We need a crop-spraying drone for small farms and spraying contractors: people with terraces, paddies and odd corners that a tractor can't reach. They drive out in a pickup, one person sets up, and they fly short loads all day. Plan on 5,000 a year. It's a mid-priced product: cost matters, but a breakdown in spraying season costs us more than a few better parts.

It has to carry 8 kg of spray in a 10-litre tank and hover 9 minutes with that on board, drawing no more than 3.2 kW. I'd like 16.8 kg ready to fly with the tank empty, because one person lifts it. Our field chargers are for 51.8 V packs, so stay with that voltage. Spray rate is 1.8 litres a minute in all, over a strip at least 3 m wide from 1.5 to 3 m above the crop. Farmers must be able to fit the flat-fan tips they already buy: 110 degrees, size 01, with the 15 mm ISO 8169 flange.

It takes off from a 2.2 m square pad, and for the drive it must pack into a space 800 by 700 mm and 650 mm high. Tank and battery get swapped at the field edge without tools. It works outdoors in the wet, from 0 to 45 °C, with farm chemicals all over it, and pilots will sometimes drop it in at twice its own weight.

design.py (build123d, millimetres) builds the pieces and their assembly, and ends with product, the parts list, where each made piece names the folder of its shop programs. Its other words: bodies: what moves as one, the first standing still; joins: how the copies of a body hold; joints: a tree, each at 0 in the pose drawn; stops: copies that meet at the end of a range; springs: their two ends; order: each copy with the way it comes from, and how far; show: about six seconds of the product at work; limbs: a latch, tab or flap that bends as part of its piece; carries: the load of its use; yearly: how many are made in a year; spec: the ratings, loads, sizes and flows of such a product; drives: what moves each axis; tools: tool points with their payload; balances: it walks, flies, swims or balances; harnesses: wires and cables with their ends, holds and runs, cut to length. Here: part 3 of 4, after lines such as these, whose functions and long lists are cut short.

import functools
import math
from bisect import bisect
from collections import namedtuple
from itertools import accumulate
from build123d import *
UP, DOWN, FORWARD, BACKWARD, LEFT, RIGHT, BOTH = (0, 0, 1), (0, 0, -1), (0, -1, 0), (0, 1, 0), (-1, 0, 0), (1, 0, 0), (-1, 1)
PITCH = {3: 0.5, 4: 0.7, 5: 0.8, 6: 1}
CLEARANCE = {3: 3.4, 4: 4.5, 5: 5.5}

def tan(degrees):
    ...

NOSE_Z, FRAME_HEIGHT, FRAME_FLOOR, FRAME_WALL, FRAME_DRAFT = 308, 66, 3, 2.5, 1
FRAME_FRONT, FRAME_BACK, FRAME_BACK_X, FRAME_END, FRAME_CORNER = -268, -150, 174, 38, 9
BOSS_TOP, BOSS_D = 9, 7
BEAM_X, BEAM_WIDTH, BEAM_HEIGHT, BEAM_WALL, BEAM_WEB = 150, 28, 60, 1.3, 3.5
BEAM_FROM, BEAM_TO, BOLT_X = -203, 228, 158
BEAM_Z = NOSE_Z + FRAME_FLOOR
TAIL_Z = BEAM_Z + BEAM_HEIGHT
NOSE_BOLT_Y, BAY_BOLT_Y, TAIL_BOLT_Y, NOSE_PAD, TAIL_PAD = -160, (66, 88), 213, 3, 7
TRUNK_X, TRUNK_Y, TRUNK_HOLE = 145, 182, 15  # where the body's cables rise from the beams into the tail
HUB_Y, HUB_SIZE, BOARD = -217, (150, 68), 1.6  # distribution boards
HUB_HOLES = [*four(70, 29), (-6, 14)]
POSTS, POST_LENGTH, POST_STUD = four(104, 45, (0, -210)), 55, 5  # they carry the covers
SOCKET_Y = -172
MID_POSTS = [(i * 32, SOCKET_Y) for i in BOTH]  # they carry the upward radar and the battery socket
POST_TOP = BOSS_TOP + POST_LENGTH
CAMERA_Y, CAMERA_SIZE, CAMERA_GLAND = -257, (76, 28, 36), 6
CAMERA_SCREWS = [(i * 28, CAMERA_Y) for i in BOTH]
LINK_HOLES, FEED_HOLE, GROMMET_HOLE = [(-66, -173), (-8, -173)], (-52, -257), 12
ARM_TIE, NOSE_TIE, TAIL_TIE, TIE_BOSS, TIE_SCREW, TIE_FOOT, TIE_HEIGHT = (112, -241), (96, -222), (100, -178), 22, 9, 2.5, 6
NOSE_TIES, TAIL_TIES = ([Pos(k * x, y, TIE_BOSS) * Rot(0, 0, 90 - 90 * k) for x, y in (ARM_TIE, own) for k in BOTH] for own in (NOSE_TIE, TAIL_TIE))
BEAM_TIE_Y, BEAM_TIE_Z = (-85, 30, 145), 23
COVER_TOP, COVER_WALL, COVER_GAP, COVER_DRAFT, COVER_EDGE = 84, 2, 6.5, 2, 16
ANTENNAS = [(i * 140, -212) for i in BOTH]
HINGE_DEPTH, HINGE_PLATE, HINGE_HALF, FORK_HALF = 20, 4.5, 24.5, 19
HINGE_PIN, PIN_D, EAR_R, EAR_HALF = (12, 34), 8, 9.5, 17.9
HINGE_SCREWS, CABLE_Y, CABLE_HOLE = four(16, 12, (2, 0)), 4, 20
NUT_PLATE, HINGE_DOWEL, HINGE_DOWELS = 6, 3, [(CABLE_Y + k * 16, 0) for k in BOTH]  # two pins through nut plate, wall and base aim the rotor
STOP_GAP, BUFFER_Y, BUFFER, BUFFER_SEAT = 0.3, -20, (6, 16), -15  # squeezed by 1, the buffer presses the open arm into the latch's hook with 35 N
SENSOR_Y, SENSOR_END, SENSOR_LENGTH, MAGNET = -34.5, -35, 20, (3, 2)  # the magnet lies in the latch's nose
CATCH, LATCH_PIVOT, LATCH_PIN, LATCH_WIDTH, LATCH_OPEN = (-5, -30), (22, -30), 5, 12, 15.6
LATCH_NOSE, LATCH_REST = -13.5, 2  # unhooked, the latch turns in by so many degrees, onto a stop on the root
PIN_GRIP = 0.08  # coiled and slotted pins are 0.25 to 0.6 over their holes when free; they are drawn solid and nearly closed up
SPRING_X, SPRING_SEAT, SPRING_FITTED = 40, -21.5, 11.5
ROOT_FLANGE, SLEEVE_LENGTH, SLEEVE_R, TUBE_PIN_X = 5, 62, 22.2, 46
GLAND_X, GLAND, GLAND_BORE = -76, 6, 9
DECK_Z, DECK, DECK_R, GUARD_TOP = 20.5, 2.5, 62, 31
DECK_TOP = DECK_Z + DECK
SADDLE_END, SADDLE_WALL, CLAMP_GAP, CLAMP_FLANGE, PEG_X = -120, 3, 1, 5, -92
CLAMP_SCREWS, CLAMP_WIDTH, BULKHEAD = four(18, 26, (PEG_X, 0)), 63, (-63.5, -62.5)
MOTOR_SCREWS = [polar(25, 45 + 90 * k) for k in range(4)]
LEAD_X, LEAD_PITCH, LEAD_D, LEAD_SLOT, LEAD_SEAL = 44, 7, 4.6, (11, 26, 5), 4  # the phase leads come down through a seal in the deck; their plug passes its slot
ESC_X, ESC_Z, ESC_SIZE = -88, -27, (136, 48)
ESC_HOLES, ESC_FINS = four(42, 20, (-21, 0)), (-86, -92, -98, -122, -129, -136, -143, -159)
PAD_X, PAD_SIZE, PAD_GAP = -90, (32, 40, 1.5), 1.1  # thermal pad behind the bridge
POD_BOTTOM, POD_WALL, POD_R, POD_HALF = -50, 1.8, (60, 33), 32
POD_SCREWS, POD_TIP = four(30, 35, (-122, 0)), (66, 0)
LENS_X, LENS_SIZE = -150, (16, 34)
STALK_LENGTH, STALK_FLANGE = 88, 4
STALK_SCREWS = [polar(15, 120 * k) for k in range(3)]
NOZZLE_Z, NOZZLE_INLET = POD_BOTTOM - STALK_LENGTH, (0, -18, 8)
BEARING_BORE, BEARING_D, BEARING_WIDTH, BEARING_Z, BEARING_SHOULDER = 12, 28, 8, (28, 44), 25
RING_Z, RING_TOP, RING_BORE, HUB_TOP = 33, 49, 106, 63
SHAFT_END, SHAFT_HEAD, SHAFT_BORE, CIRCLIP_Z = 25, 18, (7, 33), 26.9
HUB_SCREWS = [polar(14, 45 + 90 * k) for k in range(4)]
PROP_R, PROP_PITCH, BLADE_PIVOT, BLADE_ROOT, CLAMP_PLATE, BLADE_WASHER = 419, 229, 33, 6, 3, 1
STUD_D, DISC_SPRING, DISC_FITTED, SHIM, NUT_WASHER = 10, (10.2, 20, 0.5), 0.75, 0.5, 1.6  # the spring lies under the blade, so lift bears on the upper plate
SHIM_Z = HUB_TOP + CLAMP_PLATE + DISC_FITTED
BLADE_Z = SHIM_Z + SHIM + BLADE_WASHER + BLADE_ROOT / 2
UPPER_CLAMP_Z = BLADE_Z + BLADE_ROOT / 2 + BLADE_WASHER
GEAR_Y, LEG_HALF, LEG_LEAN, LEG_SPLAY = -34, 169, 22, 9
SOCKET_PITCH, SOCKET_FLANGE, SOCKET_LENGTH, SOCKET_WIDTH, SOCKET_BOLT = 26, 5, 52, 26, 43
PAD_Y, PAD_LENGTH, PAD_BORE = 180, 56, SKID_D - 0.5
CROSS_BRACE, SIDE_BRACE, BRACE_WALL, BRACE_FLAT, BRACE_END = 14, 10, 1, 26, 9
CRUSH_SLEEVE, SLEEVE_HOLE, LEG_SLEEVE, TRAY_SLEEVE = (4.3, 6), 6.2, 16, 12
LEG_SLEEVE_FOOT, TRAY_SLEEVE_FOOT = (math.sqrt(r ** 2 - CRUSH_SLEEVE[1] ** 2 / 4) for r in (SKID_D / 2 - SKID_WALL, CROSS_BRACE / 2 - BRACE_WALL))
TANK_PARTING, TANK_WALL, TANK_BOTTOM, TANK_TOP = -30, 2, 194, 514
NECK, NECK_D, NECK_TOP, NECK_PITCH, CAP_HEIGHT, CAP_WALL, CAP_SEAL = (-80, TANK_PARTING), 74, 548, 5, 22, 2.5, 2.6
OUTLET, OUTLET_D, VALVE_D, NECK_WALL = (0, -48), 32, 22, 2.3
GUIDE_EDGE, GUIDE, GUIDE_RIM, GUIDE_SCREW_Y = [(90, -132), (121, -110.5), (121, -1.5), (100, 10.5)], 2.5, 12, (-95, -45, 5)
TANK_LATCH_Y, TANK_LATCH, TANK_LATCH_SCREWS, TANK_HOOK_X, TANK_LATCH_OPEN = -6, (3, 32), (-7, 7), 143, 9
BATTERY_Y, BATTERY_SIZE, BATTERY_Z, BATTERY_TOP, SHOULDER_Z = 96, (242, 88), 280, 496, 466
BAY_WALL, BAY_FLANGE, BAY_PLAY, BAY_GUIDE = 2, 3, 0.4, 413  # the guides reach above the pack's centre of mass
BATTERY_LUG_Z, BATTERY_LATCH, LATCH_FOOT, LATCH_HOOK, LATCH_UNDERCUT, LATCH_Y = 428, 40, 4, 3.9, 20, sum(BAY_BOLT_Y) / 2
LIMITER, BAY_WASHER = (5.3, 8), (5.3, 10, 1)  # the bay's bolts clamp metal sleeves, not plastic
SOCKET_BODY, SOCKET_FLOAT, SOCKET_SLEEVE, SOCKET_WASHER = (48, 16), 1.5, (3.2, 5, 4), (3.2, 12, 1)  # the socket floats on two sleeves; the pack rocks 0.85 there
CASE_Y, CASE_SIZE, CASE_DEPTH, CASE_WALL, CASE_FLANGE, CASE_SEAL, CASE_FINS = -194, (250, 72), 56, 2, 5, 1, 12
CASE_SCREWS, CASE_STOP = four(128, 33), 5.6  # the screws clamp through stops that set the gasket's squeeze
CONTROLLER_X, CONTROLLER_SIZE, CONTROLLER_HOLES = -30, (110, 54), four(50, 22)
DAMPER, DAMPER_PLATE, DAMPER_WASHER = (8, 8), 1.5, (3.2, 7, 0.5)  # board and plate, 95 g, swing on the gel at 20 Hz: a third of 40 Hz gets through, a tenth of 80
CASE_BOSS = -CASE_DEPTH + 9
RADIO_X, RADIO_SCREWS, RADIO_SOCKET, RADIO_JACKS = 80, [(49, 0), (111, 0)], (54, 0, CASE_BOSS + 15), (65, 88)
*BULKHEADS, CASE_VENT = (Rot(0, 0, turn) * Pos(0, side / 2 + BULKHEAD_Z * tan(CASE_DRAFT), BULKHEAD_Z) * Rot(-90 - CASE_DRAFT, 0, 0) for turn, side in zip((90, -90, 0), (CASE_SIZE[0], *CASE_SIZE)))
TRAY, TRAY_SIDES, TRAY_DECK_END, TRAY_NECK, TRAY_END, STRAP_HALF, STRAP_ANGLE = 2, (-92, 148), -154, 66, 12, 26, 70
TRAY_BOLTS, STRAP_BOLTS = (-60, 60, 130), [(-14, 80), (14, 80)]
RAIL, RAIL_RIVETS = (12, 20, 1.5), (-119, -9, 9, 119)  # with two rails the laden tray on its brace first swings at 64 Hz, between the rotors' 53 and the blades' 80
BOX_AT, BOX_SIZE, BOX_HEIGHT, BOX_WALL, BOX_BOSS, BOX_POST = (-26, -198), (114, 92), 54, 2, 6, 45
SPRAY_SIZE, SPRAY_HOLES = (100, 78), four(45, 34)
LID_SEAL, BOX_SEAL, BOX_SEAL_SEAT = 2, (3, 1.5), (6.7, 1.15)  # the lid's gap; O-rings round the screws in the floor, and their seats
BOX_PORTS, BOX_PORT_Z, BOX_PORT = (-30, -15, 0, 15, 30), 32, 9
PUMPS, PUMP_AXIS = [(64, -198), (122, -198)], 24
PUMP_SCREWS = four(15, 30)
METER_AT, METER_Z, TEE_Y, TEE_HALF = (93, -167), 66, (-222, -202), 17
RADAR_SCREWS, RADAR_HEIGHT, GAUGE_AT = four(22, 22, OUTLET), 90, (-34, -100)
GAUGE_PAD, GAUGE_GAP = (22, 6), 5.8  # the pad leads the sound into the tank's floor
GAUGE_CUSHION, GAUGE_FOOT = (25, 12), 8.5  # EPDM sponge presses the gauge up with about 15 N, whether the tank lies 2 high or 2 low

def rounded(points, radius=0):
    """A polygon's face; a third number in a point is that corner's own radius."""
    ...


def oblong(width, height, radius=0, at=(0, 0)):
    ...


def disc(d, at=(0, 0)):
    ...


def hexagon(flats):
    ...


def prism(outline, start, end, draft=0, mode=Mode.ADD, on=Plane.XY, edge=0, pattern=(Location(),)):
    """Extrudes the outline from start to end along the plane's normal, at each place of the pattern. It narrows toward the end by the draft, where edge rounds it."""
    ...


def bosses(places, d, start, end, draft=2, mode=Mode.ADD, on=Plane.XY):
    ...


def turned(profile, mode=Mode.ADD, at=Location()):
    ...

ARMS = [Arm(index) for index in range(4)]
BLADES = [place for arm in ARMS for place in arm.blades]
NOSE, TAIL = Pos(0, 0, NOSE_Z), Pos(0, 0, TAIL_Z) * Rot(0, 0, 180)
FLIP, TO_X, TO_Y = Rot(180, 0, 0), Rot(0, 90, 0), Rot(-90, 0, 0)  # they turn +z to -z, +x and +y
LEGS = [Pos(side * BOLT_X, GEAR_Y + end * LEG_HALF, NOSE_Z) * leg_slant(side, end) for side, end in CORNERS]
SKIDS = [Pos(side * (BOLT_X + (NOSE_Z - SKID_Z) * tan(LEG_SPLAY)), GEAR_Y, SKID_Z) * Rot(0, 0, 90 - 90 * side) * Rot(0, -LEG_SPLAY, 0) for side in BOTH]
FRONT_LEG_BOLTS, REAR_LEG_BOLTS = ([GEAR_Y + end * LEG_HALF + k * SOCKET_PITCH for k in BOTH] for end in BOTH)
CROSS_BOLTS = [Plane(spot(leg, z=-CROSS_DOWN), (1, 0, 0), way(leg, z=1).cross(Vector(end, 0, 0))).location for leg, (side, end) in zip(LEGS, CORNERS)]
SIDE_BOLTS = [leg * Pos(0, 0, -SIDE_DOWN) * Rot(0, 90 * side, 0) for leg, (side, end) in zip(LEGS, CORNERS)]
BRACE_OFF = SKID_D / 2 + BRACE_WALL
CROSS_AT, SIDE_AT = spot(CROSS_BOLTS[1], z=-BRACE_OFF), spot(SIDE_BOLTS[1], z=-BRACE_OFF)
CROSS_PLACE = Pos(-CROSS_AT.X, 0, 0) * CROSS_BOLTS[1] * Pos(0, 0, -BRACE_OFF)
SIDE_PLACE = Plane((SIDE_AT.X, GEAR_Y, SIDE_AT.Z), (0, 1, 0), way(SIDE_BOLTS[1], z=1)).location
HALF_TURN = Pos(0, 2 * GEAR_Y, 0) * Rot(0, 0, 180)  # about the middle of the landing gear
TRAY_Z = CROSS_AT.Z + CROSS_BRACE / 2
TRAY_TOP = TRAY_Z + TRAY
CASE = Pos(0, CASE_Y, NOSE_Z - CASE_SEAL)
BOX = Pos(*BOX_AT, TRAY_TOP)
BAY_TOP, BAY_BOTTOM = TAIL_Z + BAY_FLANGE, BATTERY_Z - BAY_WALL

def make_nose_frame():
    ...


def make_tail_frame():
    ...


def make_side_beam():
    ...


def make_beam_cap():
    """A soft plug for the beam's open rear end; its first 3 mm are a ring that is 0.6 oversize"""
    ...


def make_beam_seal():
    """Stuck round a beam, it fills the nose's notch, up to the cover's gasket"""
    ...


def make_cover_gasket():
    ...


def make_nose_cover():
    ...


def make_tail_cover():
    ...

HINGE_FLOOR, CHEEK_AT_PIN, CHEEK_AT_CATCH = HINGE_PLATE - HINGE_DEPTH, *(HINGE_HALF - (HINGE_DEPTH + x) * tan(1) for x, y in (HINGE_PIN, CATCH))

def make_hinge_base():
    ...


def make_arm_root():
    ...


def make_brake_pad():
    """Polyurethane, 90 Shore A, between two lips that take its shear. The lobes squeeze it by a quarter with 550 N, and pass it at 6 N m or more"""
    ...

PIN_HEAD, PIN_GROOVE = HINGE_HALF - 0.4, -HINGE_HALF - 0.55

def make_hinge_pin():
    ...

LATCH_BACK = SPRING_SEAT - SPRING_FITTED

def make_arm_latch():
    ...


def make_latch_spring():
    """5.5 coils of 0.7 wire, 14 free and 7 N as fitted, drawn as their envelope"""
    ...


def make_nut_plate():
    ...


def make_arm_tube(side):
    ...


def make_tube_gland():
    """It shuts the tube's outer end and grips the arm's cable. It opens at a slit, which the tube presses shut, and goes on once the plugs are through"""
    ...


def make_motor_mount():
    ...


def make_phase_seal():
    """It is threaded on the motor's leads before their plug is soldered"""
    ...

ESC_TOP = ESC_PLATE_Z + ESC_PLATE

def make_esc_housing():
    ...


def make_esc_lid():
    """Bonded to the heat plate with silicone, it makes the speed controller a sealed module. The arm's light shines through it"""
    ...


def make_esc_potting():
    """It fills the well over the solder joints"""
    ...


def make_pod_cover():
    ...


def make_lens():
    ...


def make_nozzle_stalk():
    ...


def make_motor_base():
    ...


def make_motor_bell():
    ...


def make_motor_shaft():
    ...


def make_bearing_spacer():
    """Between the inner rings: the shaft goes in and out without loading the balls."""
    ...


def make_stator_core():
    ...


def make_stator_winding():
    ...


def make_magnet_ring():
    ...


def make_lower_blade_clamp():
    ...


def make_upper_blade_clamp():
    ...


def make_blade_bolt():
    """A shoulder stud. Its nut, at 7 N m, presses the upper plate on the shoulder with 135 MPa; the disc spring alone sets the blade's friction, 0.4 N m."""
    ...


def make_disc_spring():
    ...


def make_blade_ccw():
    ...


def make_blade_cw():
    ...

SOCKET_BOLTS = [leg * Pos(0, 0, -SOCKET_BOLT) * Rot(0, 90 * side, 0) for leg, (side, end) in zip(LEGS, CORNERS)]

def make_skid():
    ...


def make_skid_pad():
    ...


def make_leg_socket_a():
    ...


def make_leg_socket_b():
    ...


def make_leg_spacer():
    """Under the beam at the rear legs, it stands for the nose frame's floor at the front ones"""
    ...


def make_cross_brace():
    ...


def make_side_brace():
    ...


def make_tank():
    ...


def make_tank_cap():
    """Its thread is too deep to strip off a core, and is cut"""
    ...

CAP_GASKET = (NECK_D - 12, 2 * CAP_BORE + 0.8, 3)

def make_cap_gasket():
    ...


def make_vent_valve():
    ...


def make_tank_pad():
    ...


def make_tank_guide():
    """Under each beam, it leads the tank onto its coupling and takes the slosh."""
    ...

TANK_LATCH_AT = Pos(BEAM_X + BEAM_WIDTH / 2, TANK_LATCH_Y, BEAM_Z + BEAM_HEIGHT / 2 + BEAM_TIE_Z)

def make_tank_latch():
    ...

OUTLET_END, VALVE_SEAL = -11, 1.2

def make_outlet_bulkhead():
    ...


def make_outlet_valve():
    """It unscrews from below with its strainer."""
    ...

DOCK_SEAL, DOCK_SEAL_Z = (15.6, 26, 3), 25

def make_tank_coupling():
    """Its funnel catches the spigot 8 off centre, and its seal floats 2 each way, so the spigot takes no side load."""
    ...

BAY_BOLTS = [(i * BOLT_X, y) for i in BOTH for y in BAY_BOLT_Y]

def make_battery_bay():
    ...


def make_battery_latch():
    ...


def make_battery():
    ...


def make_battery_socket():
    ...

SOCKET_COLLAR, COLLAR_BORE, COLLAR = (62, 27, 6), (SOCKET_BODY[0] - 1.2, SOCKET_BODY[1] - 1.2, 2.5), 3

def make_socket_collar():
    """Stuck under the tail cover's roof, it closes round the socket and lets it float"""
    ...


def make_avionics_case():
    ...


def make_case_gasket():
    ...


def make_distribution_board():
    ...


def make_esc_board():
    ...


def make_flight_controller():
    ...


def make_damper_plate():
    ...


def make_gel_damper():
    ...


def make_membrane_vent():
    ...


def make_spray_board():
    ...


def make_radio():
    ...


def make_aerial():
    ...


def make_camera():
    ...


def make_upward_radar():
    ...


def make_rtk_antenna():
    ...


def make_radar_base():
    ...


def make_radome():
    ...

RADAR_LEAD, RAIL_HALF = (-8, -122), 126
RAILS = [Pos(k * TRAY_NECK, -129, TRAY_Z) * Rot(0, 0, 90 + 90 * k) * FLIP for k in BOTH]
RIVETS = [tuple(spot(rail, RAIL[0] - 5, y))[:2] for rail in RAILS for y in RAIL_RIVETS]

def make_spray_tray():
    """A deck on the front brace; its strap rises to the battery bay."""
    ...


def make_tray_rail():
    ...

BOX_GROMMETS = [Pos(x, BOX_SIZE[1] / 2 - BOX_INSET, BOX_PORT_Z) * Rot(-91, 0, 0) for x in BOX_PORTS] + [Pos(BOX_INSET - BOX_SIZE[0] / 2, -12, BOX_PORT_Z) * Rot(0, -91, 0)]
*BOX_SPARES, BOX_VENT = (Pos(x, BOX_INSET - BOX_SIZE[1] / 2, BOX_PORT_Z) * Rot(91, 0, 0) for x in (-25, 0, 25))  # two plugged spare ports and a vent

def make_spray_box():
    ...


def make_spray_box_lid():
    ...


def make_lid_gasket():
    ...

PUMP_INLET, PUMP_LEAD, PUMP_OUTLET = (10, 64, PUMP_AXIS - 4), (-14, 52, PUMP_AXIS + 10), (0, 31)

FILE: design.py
def make_pump():
    with BuildPart() as pump:
        prism(oblong(42, 72, 4), 0, 11)
        prism(disc(42, (0, PUMP_AXIS)), -10, 52, on=Plane.XZ, edge=5)  # motor
        prism(oblong(46, 46, 8, (0, PUMP_AXIS)), -10, -52, on=Plane.XZ, edge=2)  # diaphragm head
        prism(disc(17, PUMP_INLET[::2]), -50, -PUMP_INLET[1], on=Plane.XZ)
        prism(disc(12, PUMP_OUTLET), 40, METER_Z - 5)
        prism(disc(8, PUMP_INLET[::2]), -30, -PUMP_INLET[1], mode=Mode.SUBTRACT, on=Plane.XZ)
        prism(disc(32, (0, PUMP_AXIS)), -26, -38, mode=Mode.SUBTRACT, on=Plane.XZ)
        prism(disc(6, PUMP_OUTLET), 30, METER_Z, mode=Mode.SUBTRACT)
        turned([(0, -52), (3.03, -52), (3.03, -42.2), (15.5, -42.2), (15.5, -11.8), (3.03, -11.8), (3.03, 11), (10, 11), (10, 21), (0, 21)], Mode.SUBTRACT, Pos(0, 0, PUMP_AXIS) * TO_Y)
        bosses(PUMP_SCREWS, 4, 0, 9.5, 0, Mode.SUBTRACT)
        prism(disc(8, PUMP_LEAD[::2]), 7.5 - PUMP_LEAD[1], -PUMP_LEAD[1], mode=Mode.SUBTRACT, on=Plane.XZ)  # M8 socket to IEC 61076-2-104
    return pump.part


def make_pump_rotor():
    with BuildPart() as rotor:
        turned([(0, -51), (3, -51), (3, -42), (15, -42), (15, -12), (3, -12), (3, 13), (0, 13)])
        prism(disc(14, (1.5, 0)), 13, 19)  # eccentric
    return rotor.part


def make_flow_meter():
    ports = [x - METER_AT[0] for x, y in PUMPS]
    with BuildPart() as meter:
        prism(oblong(90, 34, 5), -13, 12, edge=2)
        bosses([(x, 0) for x in ports], 15, 10, 24, 0, on=Plane.XZ)
        bosses([(x, 0) for x in ports], 12, -13, -5, 0, Mode.SUBTRACT)
        bosses([(x, 0) for x in ports], 6, -5, 4, 0, Mode.SUBTRACT)
        bosses([(x, 0) for x in ports], 5, 0, 24, 0, Mode.SUBTRACT, Plane.XZ)
        bosses([(x, 0) for x in ports], 8, 12, 24, 0, Mode.SUBTRACT, Plane.XZ)
    return meter.part


def make_hose_tee(y):
    stem = METER_AT[1] - 12 - y
    with BuildPart() as tee:
        prism(disc(14), -TEE_HALF, TEE_HALF, on=Plane.YZ)
        prism(disc(8), 0, -stem, on=Plane.XZ)
        prism(disc(6), -TEE_HALF, TEE_HALF, mode=Mode.SUBTRACT, on=Plane.YZ)
        prism(disc(5), 0, -stem, mode=Mode.SUBTRACT, on=Plane.XZ)
    return tee.part


def make_level_gauge():
    seat, grip = TANK_BOTTOM - TRAY_TOP - GAUGE_GAP, GAUGE_PAD[0] / 2 - 0.3
    with BuildPart() as gauge:
        turned([(0, GAUGE_FOOT), (13, GAUGE_FOOT), (13, seat + 2, 1), (grip, seat + 2), (grip, seat), (0, seat)])
    return gauge.part


def make_gauge_cushion():
    with BuildPart() as cushion:
        extrude(disc(GAUGE_CUSHION[0]), GAUGE_CUSHION[1])
    return cushion.part


def make_nozzle_body():
    x, y, z = NOZZLE_INLET
    with BuildPart() as body:
        turned([(0, 0), (9, 0), (9, -40), (0, -40)])
        prism(disc(21, (0, -16)), -25, 25, on=Plane.YZ, edge=3)  # shut-off and purge valve
        prism(disc(25, (0, -16)), -14, -26, on=Plane.YZ, edge=2)
        prism(disc(14, (x, y)), z, -23, edge=3)
        prism(disc(11, (0, -16)), 0, -y, on=Plane.XZ)
        prism(disc(5, (x, y)), z, -19, mode=Mode.SUBTRACT)
        prism(disc(4.5, (0, -16)), 0, -y, mode=Mode.SUBTRACT, on=Plane.XZ)
        prism(disc(10), -12, -40, mode=Mode.SUBTRACT)
        prism(disc(4), 0, -10.5, mode=Mode.SUBTRACT)
    return body.part


def make_nozzle_cap():
    with BuildPart() as cap:
        turned([(0, -30), (14, -30, 1), (13, -49, 3), (0, -49)])
        prism(oblong(40, 5, 2), -31, -46, 3)  # wings
        turned([(0, -30), (9, -30), (9, -40), (7.5, -40), (7.5, -45), (6, -45), (6, -49), (0, -49)], Mode.SUBTRACT)
    return cap.part


def make_nozzle_tip():
    """A 110 degree flat fan of size 01, with the 15 mm flange of ISO 8169."""
    with BuildPart() as tip:
        turned([(3, -40), (7.5, -40), (7.5, -45), (6, -45), (6, -54), (4, -59), (0.4, -59), (0.4, -56), (3, -53)])
        prism(rounded([(0, -57), (-1, -60), (1, -60)]), -7, 7, mode=Mode.SUBTRACT, on=Plane.YZ)
    return tip.part


# ---- Standard parts
def ring(bore, outside, height):
    with BuildPart() as part:
        with BuildSketch():
            Circle(outside / 2)
            Circle(bore / 2, mode=Mode.SUBTRACT)
        extrude(amount=height)
    return part.part


@functools.cache
def cap_screw(d, length):
    head, key = {3: (5.5, 2.5), 4: (7, 3), 5: (8.5, 4)}[d]
    with BuildPart() as screw:
        turned([(0, -length), (0.4 * d, -length), (d / 2, 0.1 * d - length), (d / 2, 0), (head / 2, 0), (head / 2, 0.9 * d), (0.45 * head, d), (0, d)])
        prism(hexagon(key), d, 0.45 * d, mode=Mode.SUBTRACT)
    return screw.part


@functools.cache
def button_screw(d, length):
    with BuildPart() as screw:
        turned([(0, -length), (0.4 * d, -length), (d / 2, 0.1 * d - length), (d / 2, 0), (0.95 * d, 0), (0.95 * d, 0.1 * d), (0.75 * d, 0.38 * d), (0.42 * d, 0.55 * d), (0, 0.55 * d)])
        prism(hexagon({3: 2, 4: 2.5}[d]), 0.55 * d, 0.15 * d, mode=Mode.SUBTRACT)
    return screw.part


def tapping_screw(length):
    with BuildPart() as screw:
        turned([(0, -length), (0.3, -length), (1.45, 2.3 - length), (1.45, 0), (2.75, 0), (2.75, 1.4), (1.8, 2.4), (0, 2.4)])
        for size in ((3, 0.7), (0.7, 3)):
            prism(oblong(*size), 2.4, 1.1, mode=Mode.SUBTRACT)
    return screw.part


@functools.cache
def nut(d, flats, height, collar=0):
    with BuildPart() as part:
        extrude(hexagon(flats), height)
        if collar:
            prism(disc(0.94 * flats), height, height + collar, 15)
        Hole(d / 2)
    return part.part


def dowel(d, length):
    with BuildPart() as pin:
        Cylinder(d / 2, length, align=(Align.CENTER, Align.CENTER, Align.MIN))
        chamfer(pin.edges().filter_by(GeomType.CIRCLE), min(d, length) / 12)
    return pin.part


def rivet(grip):
    head = [(2.6, 0), (2.2, 0.9), (1.2, 1.6), (0, 1.8)]
    with BuildPart() as part:
        turned([(1.5, 0), *head, *((r, -grip - z) for r, z in head[::-1]), (1.5, -grip)])
    return part.part


def standoff(length, stud):
    with BuildPart() as post:
        extrude(hexagon(5.5), length)
        prism(disc(3), length, length - 9, mode=Mode.SUBTRACT)
        prism(disc(3), 0, -POST_STUD if stud else 9, mode=Mode.ADD if stud else Mode.SUBTRACT)
    return post.part


def grommet(hole, panel, bore):
    r = hole / 2
    with BuildPart() as part:
        turned([(bore / 2, 1.5), (r + 1.5, 1.5, 1), (r + 1.5, 0), (r, 0), (r, -panel), (r + 0.8, -panel), (r - 0.3, -panel - 2), (bore / 2, -panel - 2)])
    return part.part


def sleeve_grommet(bore):
    """It lines the tail's floor and the beam's wall, and ends in a round lip."""
    r, foot = TRUNK_HOLE / 2 + 0.2, -FRAME_FLOOR - BEAM_WALL - 3
    with BuildPart() as part:
        turned([(bore / 2, 1.5), (r + 2, 1.5, 1), (r + 2, 0), (r, 0), (r, foot, 0.6), (bore / 2, foot, min(bore, 1))])
    return part.part


def o_ring(bore, cord):
    with BuildPart() as seal:
        Torus((bore + cord) / 2, cord / 2)
    return seal.part


def tie_mount():
    with BuildPart() as mount:
        prism(oblong(19, 8, 2, (TIE_SCREW / 2, 0)), 0, TIE_FOOT)
        prism(oblong(10, 5), TIE_FOOT, TIE_HEIGHT)
        prism(oblong(6, 8), 1.5, TIE_HEIGHT - 2, mode=Mode.SUBTRACT)
        with Locations((TIE_SCREW, 0)):
            Hole(CLEARANCE[3] / 2)
    return mount.part


def flanged_bush():
    with BuildPart() as bush:
        turned([(PIN_D / 2 + 0.02, 1), (7, 1), (7.5, 0.5), (7.5, 0), (5.02, 0), (5.02, -5.5), (4.7, -6), (PIN_D / 2 + 0.02, -6)])
    return bush.part


def open_clip(bore, outside, thickness, mouth):
    with BuildPart() as clip:
        add(ring(bore, outside, thickness))
        prism(oblong(outside, mouth, 0, (outside / 2, 0)), 0, thickness, mode=Mode.SUBTRACT)
    return clip.part


def thermal_pad():
    with BuildPart() as pad:
        Box(*PAD_SIZE, align=(Align.CENTER, Align.CENTER, Align.MIN))
    return pad.part


# ---- Where the copies lie
def on(places, points, z, turn=Location()):
    return [place * Pos(x, y, z) * turn for place in places for x, y in points]


HERE, MIDDLE = [Location()], [(0, 0)]
HINGES, MOTORS, ROTORS = ([getattr(arm, name) for arm in ARMS] for name in ("hinge", "motor", "rotor"))
ALONG_ARM = Plane.YZ.location
HUBS = [frame * Pos(0, HUB_Y, BOSS_TOP) for frame in (NOSE, TAIL)]
DAMPERS = CASE * Pos(CONTROLLER_X, 0, CASE_BOSS)
CONTROLLER = DAMPERS * Pos(0, 0, DAMPER[1] + DAMPER_PLATE + DAMPER_WASHER[2])
SPRAY_BOARD = BOX * Pos(0, 0, BOX_BOSS)
PUMP_PLACES = on(HERE, PUMPS, TRAY_TOP)
METER = Pos(*METER_AT, TRAY_TOP + METER_Z)
TEES = [Pos(x, y, TRAY_TOP + METER_Z) for (x, _), y in zip(PUMPS, TEE_Y)]
FRAME_TIES = [NOSE * tie for tie in NOSE_TIES] + [TAIL * tie for tie in TAIL_TIES]
BEAM_TIES = [Plane((k * (BEAM_X + BEAM_WIDTH / 2), y, BEAM_Z + BEAM_HEIGHT / 2 - BEAM_TIE_Z), (0, 1, 0), (k, 0, 0)).location for k in BOTH for y in BEAM_TIE_Y]
SOCKET_FLAT = SOCKET_WIDTH / 2 - (SOCKET_BOLT + 7) * tan(1)


def pair(y):
    return [(-BOLT_X, y), (BOLT_X, y)]


INNER_LEG_BOLTS = pair(FRONT_LEG_BOLTS[1]) + pair(REAR_LEG_BOLTS[0])


if __name__ == "__main__":
    side_beam, beam_cap, hinge_base, arm_root, hinge_pin, arm_latch = make_side_beam(), make_beam_cap(), make_hinge_base(), make_arm_root(), make_hinge_pin(), make_arm_latch()
    latch_spring, nut_plate, left_tube, right_tube, gland = make_latch_spring(), make_nut_plate(), make_arm_tube(1), make_arm_tube(-1), make_tube_gland()
    motor_mount, esc_housing, esc_board, pod_cover, lens, stalk = make_motor_mount(), make_esc_housing(), make_esc_board(), make_pod_cover(), make_lens(), make_nozzle_stalk()
    motor_base, motor_bell, motor_shaft, spacer = make_motor_base(), make_motor_bell(), make_motor_shaft(), make_bearing_spacer()
    stator_core, winding, magnet_ring = make_stator_core(), make_stator_winding(), make_magnet_ring()
    lower_clamp, upper_clamp, blade_bolt, blade_ccw, blade_cw = make_lower_blade_clamp(), make_upper_blade_clamp(), make_blade_bolt(), make_blade_ccw(), make_blade_cw()
    nozzle_body, nozzle_cap, nozzle_tip, pump, pump_rotor, aerial, camera = make_nozzle_body(), make_nozzle_cap(), make_nozzle_tip(), make_pump(), make_pump_rotor(), make_aerial(), make_camera()
    skid, skid_pad, socket_a, socket_b, leg_spacer, cross_brace, side_brace = make_skid(), make_skid_pad(), make_leg_socket_a(), make_leg_socket_b(), make_leg_spacer(), make_cross_brace(), make_side_brace()
    hub_board, battery_latch, tank_pad, rtk_antenna = make_distribution_board(), make_battery_latch(), make_tank_pad(), make_rtk_antenna()
    bush, e_clip, circlip, pad, tapping = flanged_bush(), open_clip(7, 14, 0.9, 5.8), open_clip(11.5, 15.5, 1, 1.5), thermal_pad(), tapping_screw(9.5)
    catch_pin, latch_pin, tube_pin, magnet = dowel(LATCH_PIN + PIN_GRIP, 50), dowel(LATCH_PIN + PIN_GRIP, 22), dowel(4 + PIN_GRIP, 6), dowel(*MAGNET)
    inner_ring, outer_ring, hinge_dowel = ring(BEARING_BORE, 17.1, BEARING_WIDTH), ring(17.16, BEARING_D, BEARING_WIDTH), dowel(HINGE_DOWEL + PIN_GRIP, 12)
    blade_washer, blade_shim, disc_spring, nut_washer = ring(STUD_D + 0.4, 28, BLADE_WASHER), ring(STUD_D + 0.2, 28, SHIM), make_disc_spring(), ring(6.4, 12, NUT_WASHER)
    esc_lid, esc_potting, phase_seal = make_esc_lid(), make_esc_potting(), make_phase_seal()
    nut_m4, nut_m5, nut_m6, cover_post, box_post, lock_sensor = nut(4, 7, 3.2, 1.8), nut(5, 8, 4.7, 1.5), nut(6, 10, 5.2, 1.8), standoff(POST_LENGTH, True), standoff(BOX_POST, False), dowel(5, SENSOR_LENGTH)
    floor_grommet, link_grommet, saddle, hinge_grommet = grommet(GROMMET_HOLE, FRAME_FLOOR, 4), grommet(GROMMET_HOLE, FRAME_FLOOR, 4.5), tie_mount(), grommet(CABLE_HOLE, FRAME_WALL + HINGE_PLATE, 10)
    feed_grommet, port_grommet, port_plug, beam_plug = grommet(BOX_PORT, BOX_WALL, 4), grommet(BOX_PORT, BOX_WALL, 2), grommet(GROMMET_HOLE, BOX_WALL, 0), sleeve_grommet(0)
    cover_gasket, beam_seal, tank_guide, tray_rail, gel_damper, vent = make_cover_gasket(), make_beam_seal(), make_tank_guide(), make_tray_rail(), make_gel_damper(), make_membrane_vent()
    bay_sleeve, latch_sleeve, bay_washer, rail_rivet = ring(*LIMITER, BAY_FLANGE), ring(*LIMITER, BAY_FLANGE + LATCH_FOOT), ring(*BAY_WASHER), rivet(TRAY + RAIL[2])
    socket_sleeve, socket_washer, damper_washer = ring(*SOCKET_SLEEVE), ring(*SOCKET_WASHER), ring(*DAMPER_WASHER)
    buffer, brake_pad, stalk_screw, leg_sleeve, tray_sleeve, box_seal = dowel(*BUFFER), make_brake_pad(), tapping_screw(13), ring(*CRUSH_SLEEVE, LEG_SLEEVE), ring(*CRUSH_SLEEVE, TRAY_SLEEVE), o_ring(*BOX_SEAL)

    assembly = Compound(children=[
        NOSE * make_nose_frame(),  # Nose frame-1
        TAIL * make_tail_frame(),  # Tail frame-1
        *[Pos(k * BEAM_X, 0, BEAM_Z + BEAM_HEIGHT / 2) * Rot(0, 90 - 90 * k, 0) * side_beam for k in BOTH],  # Side beam
        *[Pos(k * BEAM_X, BEAM_TO, BEAM_Z + BEAM_HEIGHT / 2) * Rot(0, 90 - 90 * k, 0) * Rot(90, 0, 0) * beam_cap for k in BOTH],  # Beam cap
        NOSE * make_nose_cover(),  # Nose cover-1
        TAIL * make_tail_cover(),  # Tail cover-1
        *[p * cover_gasket for p in on([NOSE, TAIL], MIDDLE, FRAME_HEIGHT)],  # Cover gasket
        *[Pos(k * BEAM_X, FRAME_BACK + 0.7, BEAM_Z) * Rot(90, 0, 0) * beam_seal for k in BOTH],  # Beam seal
        TAIL * Pos(0, SOCKET_Y + 3, COVER_TOP - COVER_WALL - COLLAR) * make_socket_collar(),  # Socket collar-1
        Pos(TRUNK_X, TRUNK_Y, TAIL_Z + FRAME_FLOOR) * sleeve_grommet(11),  # Trunk grommet-1
        Pos(-TRUNK_X, TRUNK_Y, TAIL_Z + FRAME_FLOOR) * sleeve_grommet(4.5),  # Tail grommet-1
        *[Pos(k * TRUNK_X, TRUNK_Y, BEAM_Z) * FLIP * beam_plug for k in BOTH],  # Beam plug
        *[p * cover_post for p in on([NOSE, TAIL], POSTS + MID_POSTS, BOSS_TOP)],  # Cover post
        *[p * button_screw(3, 8) for p in on([NOSE, TAIL], POSTS, POST_TOP + COVER_WALL)],  # Cover screw
        *[p * cap_screw(5, 16) for p in on(HERE, pair(FRONT_LEG_BOLTS[0]), BEAM_Z)],  # Leg screw
        *[p * cap_screw(5, 75) for p in on(HERE, INNER_LEG_BOLTS, TAIL_Z) + on(HERE, pair(TAIL_BOLT_Y), TAIL_Z + TAIL_PAD) + on(HERE, BAY_BOLTS[:2], BAY_TOP + BAY_WASHER[2]) + on(HERE, pair(NOSE_BOLT_Y), TAIL_Z)],  # Beam bolt
        *[p * cap_screw(5, 80) for p in on(HERE, pair(REAR_LEG_BOLTS[1]), TAIL_Z + FRAME_FLOOR) + on(HERE, BAY_BOLTS[2:], BAY_TOP + LATCH_FOOT + BAY_WASHER[2])],  # Long beam bolt
        *[p * bay_sleeve for p in on(HERE, BAY_BOLTS[:2], TAIL_Z)],  # Bay sleeve
        *[p * latch_sleeve for p in on(HERE, BAY_BOLTS[2:], TAIL_Z)],  # Latch sleeve
        *[p * bay_washer for p in on(HERE, BAY_BOLTS[:2], BAY_TOP) + on(HERE, BAY_BOLTS[2:], BAY_TOP + LATCH_FOOT)],  # Bay washer

        *[p * nut_m5 for p in on(HERE, pair(NOSE_BOLT_Y), NOSE_Z - NOSE_PAD, FLIP) + on(HERE, pair(TAIL_BOLT_Y) + BAY_BOLTS, BEAM_Z, FLIP)],  # Beam nut
        *[p * nut_m5 for y in FRONT_LEG_BOLTS + REAR_LEG_BOLTS for p in on(HERE, pair(y), NOSE_Z - SOCKET_FLANGE, FLIP)],  # Leg nut

        *[p * skid for p in SKIDS],  # Skid
        *[p * skid_pad for p in on(SKIDS, [(0, k * PAD_Y - PAD_LENGTH / 2) for k in BOTH], 0, TO_Y)],  # Skid pad
        *[p * LEGS[1] * socket_a for p in (Location(), HALF_TURN)],  # Leg socket A
        *[p * LEGS[0] * socket_b for p in (Location(), HALF_TURN)],  # Leg socket B
        *[p * leg_spacer for p in on(HERE, pair(GEAR_Y + LEG_HALF), NOSE_Z)],  # Leg spacer
        *[p * cap_screw(4, 35) for p in on(SOCKET_BOLTS, MIDDLE, SOCKET_FLAT)],  # Socket bolt
        *[p * nut_m4 for p in on(SOCKET_BOLTS, MIDDLE, -SOCKET_FLAT, FLIP)],  # Socket nut
        *[p * CROSS_PLACE * cross_brace for p in (Location(), HALF_TURN)],  # Cross brace
        *[p * SIDE_PLACE * side_brace for p in (HALF_TURN, Location())],  # Side brace
        *[p * leg_sleeve for p in on(SIDE_BOLTS + CROSS_BOLTS, MIDDLE, -LEG_SLEEVE_FOOT)],  # Leg sleeve
        *[p * button_screw(4, 30) for p in on(SIDE_BOLTS + CROSS_BOLTS, MIDDLE, LEG_SLEEVE - LEG_SLEEVE_FOOT)],  # Brace bolt
        *[p * nut_m4 for p in on(SIDE_BOLTS + CROSS_BOLTS, MIDDLE, -BRACE_OFF - BRACE_WALL, FLIP)],  # Brace nut

        *[p * hinge_base for p in HINGES],  # Hinge base
        *[p * ALONG_ARM * Pos(0, 0, -HINGE_DEPTH - FRAME_WALL - NUT_PLATE) * nut_plate for p in HINGES],  # Nut plate
        *[p * hinge_dowel for p in on([h * ALONG_ARM for h in HINGES], HINGE_DOWELS, -HINGE_DEPTH - FRAME_WALL - NUT_PLATE)],  # Hinge dowel
        *[p * hinge_grommet for p in on([h * ALONG_ARM for h in HINGES], [(CABLE_Y, 0)], -HINGE_DEPTH - FRAME_WALL, FLIP)],  # Hinge grommet
        *[p * cap_screw(5, 14) for p in on([h * ALONG_ARM for h in HINGES], HINGE_SCREWS, HINGE_FLOOR)],  # Hinge screw
        *[p * catch_pin for p in on(HINGES, [CATCH], -25)],  # Catch pin
        *[p * ALONG_ARM * Pos(SENSOR_Y, 0, SENSOR_END) * lock_sensor for p in HINGES],  # Lock sensor
        *[p * buffer for p in on([h * ALONG_ARM for h in HINGES], [(BUFFER_Y, 0)], BUFFER_SEAT)],  # Hinge buffer
        *[p * brake_pad for p in on([h * ALONG_ARM for h in HINGES], [(HINGE_PIN[1], 0)], HINGE_FLOOR)],  # Brake pad
        *[p * arm_root for p in HINGES],  # Arm root
        *[p * Pos(*HINGE_PIN, 0) * turn * Pos(0, 0, EAR_HALF) * bush for p in HINGES for turn in (Location(), FLIP)],  # Hinge bush
        *[arm.pin * hinge_pin for arm in ARMS],  # Hinge pin
        *[arm.pin * Pos(0, 0, PIN_GROOVE) * e_clip for arm in ARMS],  # Hinge clip
        *[p * ALONG_ARM * Pos(SENSOR_Y, 0, LATCH_NOSE + 0.1) * magnet for p in HINGES],  # Lock magnet
        *[p * arm_latch for p in HINGES],  # Arm latch
        *[p * latch_pin for p in on(HINGES, [LATCH_PIVOT], -11)],  # Latch pin
        *[p * latch_spring for p in on(HINGES, [(SPRING_X, LATCH_BACK)], 0, TO_Y)],  # Latch spring
        *[arm.root * left_tube for arm in ARMS if arm.side > 0],  # Left arm tube
        *[arm.root * right_tube for arm in ARMS if arm.side < 0],  # Right arm tube
        *[p * turn * Pos(TUBE_PIN_X, 0, 15.5) * tube_pin for p in HINGES for turn in (Location(), FLIP)],  # Tube pin
        *[p * gland for p in on(MOTORS, [(GLAND_X, 0)], 0, TO_X)],  # Tube gland

        *[p * motor_mount for p in MOTORS],  # Motor mount
        *[p * phase_seal for p in on(MOTORS, [(LEAD_X, 0)], DECK_Z)],  # Phase seal
        *[p * esc_housing for p in MOTORS],  # ESC housing
        *[p * cap_screw(4, 16) for p in on(MOTORS, CLAMP_SCREWS, CLAMP_GAP + CLAMP_FLANGE)],  # Clamp screw
        *[p * pad for p in on(MOTORS, [(PAD_X, 0)], ESC_Z)],  # Thermal pad
        *[arm.controller * esc_board for arm in ARMS],  # ESC board
        *[p * button_screw(3, 6) for p in on([arm.controller for arm in ARMS], ESC_HOLES, BOARD)],  # ESC screw
        *[p * esc_lid for p in MOTORS],  # ESC lid
        *[p * esc_potting for p in MOTORS],  # ESC potting
        *[p * pod_cover for p in MOTORS],  # Pod cover
        *[p * tapping for m in MOTORS for p in on([m], POD_SCREWS, ESC_TOP) + on([m], [POD_TIP], DECK_TOP)],  # Pod screw
        *[p * lens for p in on(MOTORS[:2], [(LENS_X, 0)], POD_BOTTOM + POD_WALL)],  # Green lens
        *[p * lens for p in on(MOTORS[2:], [(LENS_X, 0)], POD_BOTTOM + POD_WALL)],  # Red lens
        *[p * stalk for p in on(MOTORS, MIDDLE, POD_BOTTOM)],  # Nozzle stalk
        *[p * stalk_screw for p in on(MOTORS, STALK_SCREWS, POD_BOTTOM - STALK_FLANGE, FLIP)],  # Stalk screw
        *[arm.nozzle * nozzle_body for arm in ARMS],  # Nozzle body
        *[arm.nozzle * nozzle_cap for arm in ARMS],  # Nozzle cap
        *[arm.nozzle * nozzle_tip for arm in ARMS],  # Nozzle tip
        *[p * cap_screw(4, 12) for p in on(MOTORS, MIDDLE, NOZZLE_Z + 3)],  # Nozzle screw

        *[p * motor_base for p in MOTORS],  # Motor base
        *[p * cap_screw(4, 10) for p in on(MOTORS, MOTOR_SCREWS, DECK_Z, FLIP)],  # Motor screw
        *[p * stator_core for p in MOTORS],  # Stator
        *[p * winding for p in MOTORS],  # Stator winding
        *[p * Pos(0, 0, z) * outer_ring for p in MOTORS for z in BEARING_Z],  # Bearing outer ring
        *[p * Pos(0, 0, z) * inner_ring for p in MOTORS for z in BEARING_Z],  # Bearing inner ring
        *[p * spacer for p in on(MOTORS, MIDDLE, BEARING_Z[0] + BEARING_WIDTH)],  # Bearing spacer
        *[p * motor_shaft for p in ROTORS],  # Motor shaft
        *[p * circlip for p in on(ROTORS, MIDDLE, CIRCLIP_Z)],  # Circlip
        *[p * motor_bell for p in ROTORS],  # Motor bell
        *[p * magnet_ring for p in ROTORS],  # Magnet rotor
        *[p * lower_clamp for p in on(ROTORS, MIDDLE, HUB_TOP)],  # Lower hub plate
        *[p * cap_screw(4, 10) for p in on(ROTORS, HUB_SCREWS, HUB_TOP + CLAMP_PLATE)],  # Hub screw
        *[p * upper_clamp for p in on(ROTORS, MIDDLE, UPPER_CLAMP_Z)],  # Upper hub plate
        *[p * blade_bolt for p in on(BLADES, MIDDLE, HUB_TOP)],  # Pivot bolt
        *[p * nut_washer for p in on(BLADES, MIDDLE, UPPER_CLAMP_Z + CLAMP_PLATE)],  # Nut washer
        *[p * nut_m6 for p in on(BLADES, MIDDLE, UPPER_CLAMP_Z + CLAMP_PLATE + NUT_WASHER)],  # Pivot nut
        *[p * Pos(0, 0, z) * blade_washer for p in BLADES for z in (SHIM_Z + SHIM, BLADE_Z + BLADE_ROOT / 2)],  # Pivot washer
        *[p * blade_shim for p in on(BLADES, MIDDLE, SHIM_Z)],  # Pivot shim
        *[p * disc_spring for p in on(BLADES, MIDDLE, HUB_TOP + CLAMP_PLATE)],  # Disc spring
        *[p * blade_ccw for arm in ARMS if arm.hand < 0 for p in on(arm.blades, MIDDLE, BLADE_Z)],  # Propeller blade CCW
        *[p * blade_cw for arm in ARMS if arm.hand > 0 for p in on(arm.blades, MIDDLE, BLADE_Z)],  # Propeller blade CW

        Location() * make_tank(),  # Tank-1
        Pos(*NECK, NECK_TOP + CAP_SEAL) * make_tank_cap(),  # Tank cap-1
        Pos(*NECK, NECK_TOP + CAP_SEAL - CAP_GASKET[2]) * make_cap_gasket(),  # Cap gasket-1
        Pos(*NECK, NECK_TOP + CAP_SEAL) * make_vent_valve(),  # Vent valve-1
        Pos(*OUTLET, TANK_BOTTOM) * make_outlet_valve(),  # Outlet valve-1
        Pos(*OUTLET, TANK_BOTTOM + OUTLET_END - VALVE_SEAL) * ring(VALVE_D, 27, 1.5),  # Valve gasket-1
        Pos(*OUTLET, TANK_BOTTOM) * make_outlet_bulkhead(),  # Outlet bulkhead-1
        Pos(*OUTLET, TANK_BOTTOM + 2) * ring(OUTLET_D, 46, 2.5),  # Outlet gasket-1
        Pos(*OUTLET, TANK_BOTTOM) * FLIP * nut(OUTLET_D, 41, 6),  # Outlet nut-1
        *[Pos(k * (BEAM_X - BEAM_WIDTH / 2), GUIDE_SCREW_Y[1], TAIL_Z) * Rot(0, 0, 90 - 90 * k) * tank_pad for k in BOTH],  # Tank pad
        *[Pos(0, 0, BEAM_Z - GUIDE / 2) * Rot(0, 90 - 90 * k, 0) * tank_guide for k in BOTH],  # Tank guide
        *[p * tapping for y in GUIDE_SCREW_Y for p in on(HERE, pair(y), BEAM_Z - GUIDE, FLIP)],  # Guide screw
        TANK_LATCH_AT * make_tank_latch(),  # Tank latch-1
        *[TANK_LATCH_AT * Pos(TANK_LATCH[0], y, 0) * TO_X * tapping for y in TANK_LATCH_SCREWS],  # Latch screw
        Pos(*OUTLET, TRAY_TOP) * make_tank_coupling(),  # Tank coupling-1
        Pos(*OUTLET, TRAY_TOP + DOCK_SEAL_Z) * ring(*DOCK_SEAL),  # Coupling seal-1

        Location() * make_battery(),  # Battery-1
        Location() * make_battery_bay(),  # Battery bay-1
        Pos(BOLT_X, LATCH_Y, BAY_TOP) * battery_latch,  # Battery latch-1
        TAIL * Pos(0, SOCKET_Y, POST_TOP) * make_battery_socket(),  # Battery socket-1
        NOSE * Pos(0, SOCKET_Y, POST_TOP) * make_upward_radar(),  # Upward radar-1
        *[p * button_screw(3, 12) for p in on([NOSE], MID_POSTS, POST_TOP + 4)],  # Post screw
        *[p * socket_washer for z in (0, SOCKET_WASHER[2] + SOCKET_SLEEVE[2]) for p in on([TAIL], MID_POSTS, POST_TOP + z)],  # Socket washer
        *[p * socket_sleeve for p in on([TAIL], MID_POSTS, POST_TOP + SOCKET_WASHER[2])],  # Socket sleeve
        *[p * button_screw(3, 12) for p in on([TAIL], MID_POSTS, POST_TOP + 2 * SOCKET_WASHER[2] + SOCKET_SLEEVE[2])],  # Socket screw
        *[p * hub_board for p in HUBS],  # Distribution board
        *[p * button_screw(3, 6) for p in on(HUBS, HUB_HOLES, BOARD)],  # Board screw
        *[p * camera for p in on([NOSE, TAIL], [(0, CAMERA_Y)], 0)],  # Camera
        *[p * button_screw(3, 8) for p in on([NOSE, TAIL], CAMERA_SCREWS, FRAME_FLOOR)],  # Camera screw
        *[p * rtk_antenna for p in on([TAIL], ANTENNAS, COVER_TOP)],  # RTK antenna
        *[p * nut(12, 18, 6) for p in on([TAIL], ANTENNAS, COVER_TOP - COVER_WALL, FLIP)],  # Antenna nut
        *[p * link_grommet for p in on([NOSE], LINK_HOLES, FRAME_FLOOR)],  # Link grommet
        NOSE * Pos(*FEED_HOLE, FRAME_FLOOR) * floor_grommet,  # Floor grommet-1
        *[p * saddle for p in FRAME_TIES + BEAM_TIES],  # Tie mount
        *[p * button_screw(3, 8) for p in on(FRAME_TIES, [(TIE_SCREW, 0)], TIE_FOOT)],  # Tie mount screw
        *[p * tapping for p in on(BEAM_TIES, [(TIE_SCREW, 0)], TIE_FOOT)],  # Beam screw

        CASE * make_avionics_case(),  # Avionics case-1
        CASE * make_case_gasket(),  # Case gasket-1
        *[p * button_screw(3, 8) for p in on([CASE], CASE_SCREWS, CASE_SEAL + FRAME_FLOOR)],  # Case screw
        *[p * gel_damper for p in on([DAMPERS], CONTROLLER_HOLES, 0)],  # Gel damper
        DAMPERS * Pos(0, 0, DAMPER[1]) * make_damper_plate(),  # Damper plate-1
        *[p * damper_washer for p in on([CONTROLLER], CONTROLLER_HOLES, -DAMPER_WASHER[2])],  # Damper washer
        CONTROLLER * make_flight_controller(),  # Flight controller-1
        *[p * nut(3, 5.5, 2.4, 1.4) for p in on([CONTROLLER], CONTROLLER_HOLES, BOARD)],  # Damper nut
        CASE * make_radio(),  # Radio-1
        *[p * button_screw(3, 6) for p in on([CASE], RADIO_SCREWS, CASE_BOSS + BOARD)],  # Avionics screw
        *[CASE * p * aerial for p in BULKHEADS],  # Radio antenna
        *[p * vent for p in (CASE * CASE_VENT, BOX * BOX_VENT)],  # Membrane vent
        *[p * nut(6, 10, 3) for p in on([CASE * place for place in (*BULKHEADS, CASE_VENT)], MIDDLE, -CASE_WALL, FLIP) + on([BOX * BOX_VENT], MIDDLE, -BOX_WALL, FLIP)],  # Bulkhead nut

        Location() * make_spray_tray(),  # Spray tray-1
        *[p * tray_rail for p in RAILS],  # Tray rail
        *[p * rail_rivet for p in on(HERE, RIVETS, TRAY_TOP)],  # Rail rivet
        *[p * tray_sleeve for p in on(HERE, [(x, CROSS_AT.Y) for x in TRAY_BOLTS], CROSS_AT.Z - TRAY_SLEEVE_FOOT)],  # Tray sleeve
        *[p * button_screw(4, 25) for p in on(HERE, [(x, CROSS_AT.Y) for x in TRAY_BOLTS], TRAY_TOP)],  # Tray bolt
        *[p * button_screw(4, 10) for p in on(HERE, STRAP_BOLTS, BATTERY_Z)],  # Strap bolt
        *[p * nut_m4 for p in on(HERE, [(x, CROSS_AT.Y) for x in TRAY_BOLTS], TRAY_Z - CROSS_BRACE, FLIP) + on(HERE, STRAP_BOLTS, BAY_BOTTOM - TRAY, FLIP)],  # Tray nut
        Pos(*OUTLET, TRAY_Z) * make_radar_base(),  # Radar base-1
        Pos(*OUTLET, TRAY_Z) * make_radome(),  # Radome-1
        *[p * cap_screw(4, 12) for p in on(HERE, RADAR_SCREWS, TRAY_TOP + 4)],  # Radar screw
        Pos(*GAUGE_AT, TRAY_TOP) * make_gauge_cushion(),  # Gauge cushion-1
        Pos(*GAUGE_AT, TRAY_TOP) * make_level_gauge(),  # Level gauge-1
        Pos(*GAUGE_AT, TANK_BOTTOM - GAUGE_GAP) * dowel(*GAUGE_PAD),  # Gauge pad-1
        *[p * pump for p in PUMP_PLACES],  # Pump
        *[p * pump_rotor for p in on(PUMP_PLACES, MIDDLE, PUMP_AXIS, TO_Y)],  # Pump rotor
        *[p * button_screw(4, 10) for p in on(PUMP_PLACES, PUMP_SCREWS, -TRAY, FLIP)],  # Pump screw
        METER * make_flow_meter(),  # Flow meter-1
        TEES[0] * make_hose_tee(TEE_Y[0]),  # Front hose tee-1
        TEES[1] * make_hose_tee(TEE_Y[1]),  # Rear hose tee-1
        BOX * make_spray_box(),  # Spray box-1
        *[p * box_seal for p in on([BOX], SPRAY_HOLES, BOX_SEAL_SEAT[1] / 2)],  # Box seal
        BOX * make_spray_box_lid(),  # Spray box lid-1
        BOX * Pos(0, 0, BOX_HEIGHT) * make_lid_gasket(),  # Lid gasket-1
        SPRAY_BOARD * make_spray_board(),  # Spray board-1
        *[p * box_post for p in on([SPRAY_BOARD], SPRAY_HOLES, BOARD)],  # Box post
        *[p * button_screw(3, 16) for p in on([BOX], SPRAY_HOLES, -TRAY, FLIP)],  # Box screw
        *[p * button_screw(3, 12) for p in on([BOX], SPRAY_HOLES, BOX_HEIGHT + LID_SEAL + BOX_WALL)],  # Lid screw
        *[BOX * p * port_grommet for p in BOX_GROMMETS[:-1]],  # Port grommet
        *[BOX * p * port_plug for p in BOX_SPARES],  # Port plug
        *[p * feed_grommet for p in (BOX * BOX_GROMMETS[-1], Pos(*RADAR_LEAD, TRAY_TOP))],  # Feed grommet
    ])


# ---- Pieces
BLACK, GRAPHITE, PALE, STEEL = "#26272a plastic", "#3c3e42 paint", "#cfc9bb plastic", "stainless steel"
DIECAST, NYLON, LOCKED = "aluminium A380", "PA6-GF30", " with thread lock patch"
PATCHED = " with nylon patch"  # next to ASA, which a locking adhesive would crack
SEALING = PATCHED + " and self-sealing head"


def made(name, material, finish, **more):
    return {name: {"folder": name.lower().replace(" ", "_"), "material": material, "finish": finish, **more}}


def unit(name, what, material, finish, grams, **more):
    return {name: {"bought": what, "material": material, "finish": finish, "grams": grams, **more}}


def standard(size, *names):
    return {name: {"bought": size, "material": "stainless steel 304", "finish": STEEL} for name in names}


def thread(d, start, end, male=False, pitch=None):
    return {"male": male, "d": d, "pitch": pitch or PITCH[d], "from": start, "to": end}


MOTOR_KIT = "frameless brushless outrunner motor 100 x 10, 36 slots 42 poles, 84 rpm/V, 51.8 V 2500 W, sensorless"
PUMP_UNIT = "brushless motor 51.8 V 25 W with driver, Hall sensors and diaphragm pump head, 1 L/min at 6 bar"  # at 4 bar the four tips pass 1.8 L/min; check valves and hoses take 0.5 bar more
NOZZLE_UNIT = "spray nozzle with check valve, 100 mesh strainer, FKM gasket, bayonet cap and 110-01 flat fan tip"  # the check valve takes 0.5 bar
RADAR_UNIT = "24 GHz 360 degree obstacle and height radar, 12 V 8 W, CAN"
COUPLING_UNIT = "blind-mate dry-break coupling socket with floating FKM seal and two 12 mm hose ports"
PIECES = {
    **made("Nose frame", DIECAST, GRAPHITE), **made("Tail frame", DIECAST, GRAPHITE), **made("Side beam", "aluminium 6063-T6", "#46474b anodised aluminium"), **made("Beam cap", "TPE", "black rubber"),
    **made("Nose cover", "ASA", PALE), **made("Tail cover", "ASA", PALE), **made("Cover gasket", "foam", "black foam"), **made("Beam seal", "foam", "black foam"), **made("Socket collar", "foam", "black foam"),
    **made("Skid", "aluminium 6061-T6", "#4b4f50 anodised aluminium"), **made("Skid pad", "rubber EPDM", "#85877c rubber"),
    **made("Leg socket A", DIECAST, GRAPHITE), **made("Leg socket B", DIECAST, GRAPHITE), **made("Leg spacer", "aluminium 5052-H32", "#2b2d2b anodised aluminium"),
    **made("Cross brace", "aluminium 6061-T6", "#4b4f50 anodised aluminium"), **made("Side brace", "aluminium 6061-T6", "#8d9496 anodised aluminium"),
    **made("Hinge base", DIECAST, GRAPHITE), **made("Nut plate", "aluminium 6061-T6", "#2b2d2b anodised aluminium"), **made("Arm root", DIECAST, "#6b6a68 paint"), **made("Hinge pin", "stainless steel 420", STEEL),
    **made("Arm latch", DIECAST, "#26272a paint"), **made("Latch spring", "stainless spring steel 301", STEEL), **made("Brake pad", "TPU", "black rubber"), **made("Tube gland", "rubber EPDM", "black rubber"),
    **made("Motor mount", DIECAST, "#5d6162 paint"), **made("ESC housing", DIECAST, "#5d6162 paint"), **made("Pod cover", NYLON, "#303236 plastic"), **made("Nozzle stalk", "PA6", "#4a4c55 plastic"),
    **made("Green lens", "PC", "#2fa878 plastic", folder="lens"), **made("Red lens", "PC", "#d8404e plastic", folder="lens"),
    **made("ESC lid", "PC", "clear"), **made("Phase seal", "rubber EPDM", "black rubber"),
    **made("Motor base", DIECAST, GRAPHITE), **made("Motor bell", DIECAST, "#454b54 paint"), **made("Motor shaft", "stainless steel 420", STEEL), **made("Bearing spacer", "aluminium 6061-T6", "aluminium"),
    **made("Lower hub plate", "aluminium 6061-T6", "#2b2d2b anodised aluminium"), **made("Upper hub plate", "aluminium 6061-T6", "#2b2d2b anodised aluminium"), **made("Pivot bolt", "stainless steel 304", STEEL),
    **made("Propeller blade CCW", NYLON, "#262e38 plastic"), **made("Propeller blade CW", NYLON, "#262e38 plastic"),
    **made("Tank", "HDPE", "#ecebd2 plastic"), **made("Tank cap", "PP", "#55575e plastic"),
    **made("Cap gasket", "rubber FKM", "black rubber"), **made("Tank pad", "rubber EPDM", "black rubber"), **made("Tank guide", "PA6", BLACK), **made("Tank latch", "acetal (POM)", BLACK),
    **made("Gauge cushion", "foam", "black foam"), **made("Tray rail", "aluminium 6063-T6", "#2b2d2b anodised aluminium"), **made("Damper plate", "stainless steel 304", STEEL),
    **made("Battery bay", "PA6-GF30 V0", BLACK), **made("Battery latch", "acetal (POM)", BLACK),
    **made("Avionics case", DIECAST, "#5d6162 paint"), **made("Case gasket", "foam", "black foam"),
    **made("Spray tray", "aluminium 5052-H32", "#2b2d2b anodised aluminium"), **made("Spray box", "ASA", "#f4f4f0 plastic"), **made("Spray box lid", "ASA", "#f4f4f0 plastic"), **made("Lid gasket", "foam", "black foam"),
    **made("ESC board", "FR4", "green"), **made("Distribution board", "FR4", "green"), **made("Flight controller", "FR4", "green"), **made("Spray board", "FR4", "green"),

    # A tube maker rolls, cuts and drills these to the drawing.
    **unit("Left arm tube", "rolled carbon fibre tube 36 x 32, cut and drilled, left", "carbon fibre", "#7d7a72 plastic", 125),
    **unit("Right arm tube", "rolled carbon fibre tube 36 x 32, cut and drilled, right", "carbon fibre", "#7d7a72 plastic", 125),
    # Core and magnet rotor weigh what is drawn; the coils are drawn solid, and copper fills 60% of them
    **unit("Stator", MOTOR_KIT + ", wound stator", "electrical steel M270-35A", "blackened steel", 177), **unit("Stator winding", MOTOR_KIT + ", wound stator", "copper", "copper", 106),
    **unit("Magnet rotor", MOTOR_KIT + ", magnet rotor", "steel", "#565b60 paint", 133),
    **unit("ESC potting", "silicone potting compound, neutral cure", "silicone", "grey rubber", 3.3),
    **unit("Hinge bush", "flanged fibre-filled polymer plain bearing 8 x 10 x 7, 80 MPa", NYLON, "#55575e plastic", 0.4),
    **unit("Hinge buffer", "polyurethane spring rod 6 x 16, 90 Shore A", "TPU", "black rubber", 0.5), **unit("Hinge dowel", "coiled pin ISO 8750 3 x 12, hardened", "stainless steel 420", STEEL, 0.5),
    **unit("Catch pin", "coiled pin ISO 8748 5 x 50, hardened", "stainless steel 420", STEEL, 5.6), **unit("Latch pin", "coiled pin ISO 8748 5 x 22, hardened", "stainless steel 420", STEEL, 2.4),
    **unit("Tube pin", "slotted pin ISO 8752 4 x 6, hardened", "stainless steel 420", STEEL, 0.4),
    **unit("Leg sleeve", "round spacer 4.3 x 6 x 16", "aluminium 6061-T6", "aluminium", 0.6), **unit("Tray sleeve", "round spacer 4.3 x 6 x 12", "aluminium 6061-T6", "aluminium", 0.45),
    **unit("Lock sensor", "unipolar Hall switch M5 x 20, on at 20 mT, 12 V 5 mA, open collector, with leads and thread sealant", "stainless steel 304", STEEL, 3,
           threads=[thread(5, (0, 0, 0), (0, 0, SENSOR_LENGTH), True)]),
    **unit("Circlip", "circlip DIN 471 12 x 1", "stainless spring steel 301", STEEL, 0.6), **unit("Pivot washer", "PTFE thrust washer 10.4 x 28 x 1", "PTFE", "white plastic", 1.2),
    **unit("Disc spring", "disc spring washer DIN 2093 C20, 20 x 10.2 x 0.5, 1.15 free, 230 N at 0.75", "stainless spring steel 301", STEEL, 0.9),
    **unit("Pivot shim", "shim washer 10.2 x 28 x 0.5", "stainless spring steel 301", STEEL, 2.1),
    **unit("Thermal pad", "self-adhesive thermal pad 32 x 40 x 1.5, 6 W/mK", "silicone", "grey rubber", 6),
    **unit("Nozzle body", NOZZLE_UNIT, "acetal (POM)", "#6a5550 plastic", 45, threads=[thread(4, (0, 0, 0), (0, 0, -10.5))]),
    **unit("Nozzle cap", NOZZLE_UNIT, "acetal (POM)", "#e8683a plastic", 10), **unit("Nozzle tip", NOZZLE_UNIT, "acetal (POM)", "#f5a55a plastic", 3),
    **unit("Vent valve", "duckbill vent valve for a 6 mm hole, lets air in", "silicone", "black rubber", 0.4),
    **unit("Outlet valve", "dry-break tank valve M22 x 1.5 with 50 mesh strainer", "PP", BLACK, 22, threads=[thread(VALVE_D, (0, 0, OUTLET_END - VALVE_SEAL), (0, 0, 2), True, 1.5)]),
    **unit("Outlet bulkhead", "tank bulkhead fitting M32 x 1.5, female M22 x 1.5", "PP", BLACK, 8,
           threads=[thread(OUTLET_D, (0, 0, -7), (0, 0, 4), True, 1.5), thread(VALVE_D, (0, 0, OUTLET_END), (0, 0, 6.5), False, 1.5)]),
    **unit("Outlet gasket", "flat gasket 32 x 46 x 2.5", "rubber FKM", "black rubber", 4), **unit("Valve gasket", "flat gasket 22 x 27 x 1.5", "rubber FKM", "black rubber", 0.5),
    **unit("Outlet nut", "plastic lock nut M32 x 1.5", "PP", BLACK, 4, threads=[thread(OUTLET_D, (0, 0, 0), (0, 0, 6), False, 1.5)]),
    **unit("Tank coupling", COUPLING_UNIT, "PP", BLACK, 45), **unit("Coupling seal", COUPLING_UNIT, "rubber FKM", "black rubber", 2),
    **unit("Battery", "lithium battery pack 14S 51.8 V 9.5 Ah with BMS protection, fuse, thermistor, precharge and power switch", "PC-ABS V0", "#d9d8ca plastic", 3800),
    **unit("Battery socket", "battery blade socket 60 V 150 A with two data contacts", "PBT-GF30 V0", BLACK, 70),
    **unit("Upward radar", "24 GHz upward radar, 12 V 2 W, CAN", "PBT-GF30", BLACK, 40),
    **unit("Camera", "FPV camera with two lamps, 12 V 3 W", "aluminium A380", "#5d6162 paint", 85, threads=[thread(3, (x, 0, 0), (x, 0, -7)) for x, y in CAMERA_SCREWS]),
    **unit("RTK antenna", "RTK satellite receiver with helix antenna and compass, 12 V 1 W, CAN", "ASA", PALE, 45, threads=[thread(12, (0, 0, 0), (0, 0, -10), True, 1)]),
    **unit("Radio", "2.4 GHz control and video radio, 12 V 4 W", "aluminium 6061-T6", "#2b2d2b anodised aluminium", 80),
    **unit("Radio antenna", "2.4 GHz right-angle bulkhead antenna M6 with sealing flange and pigtail", "ASA", BLACK, 8, threads=[thread(6, (0, 0, 0), (0, 0, -7), True)]),
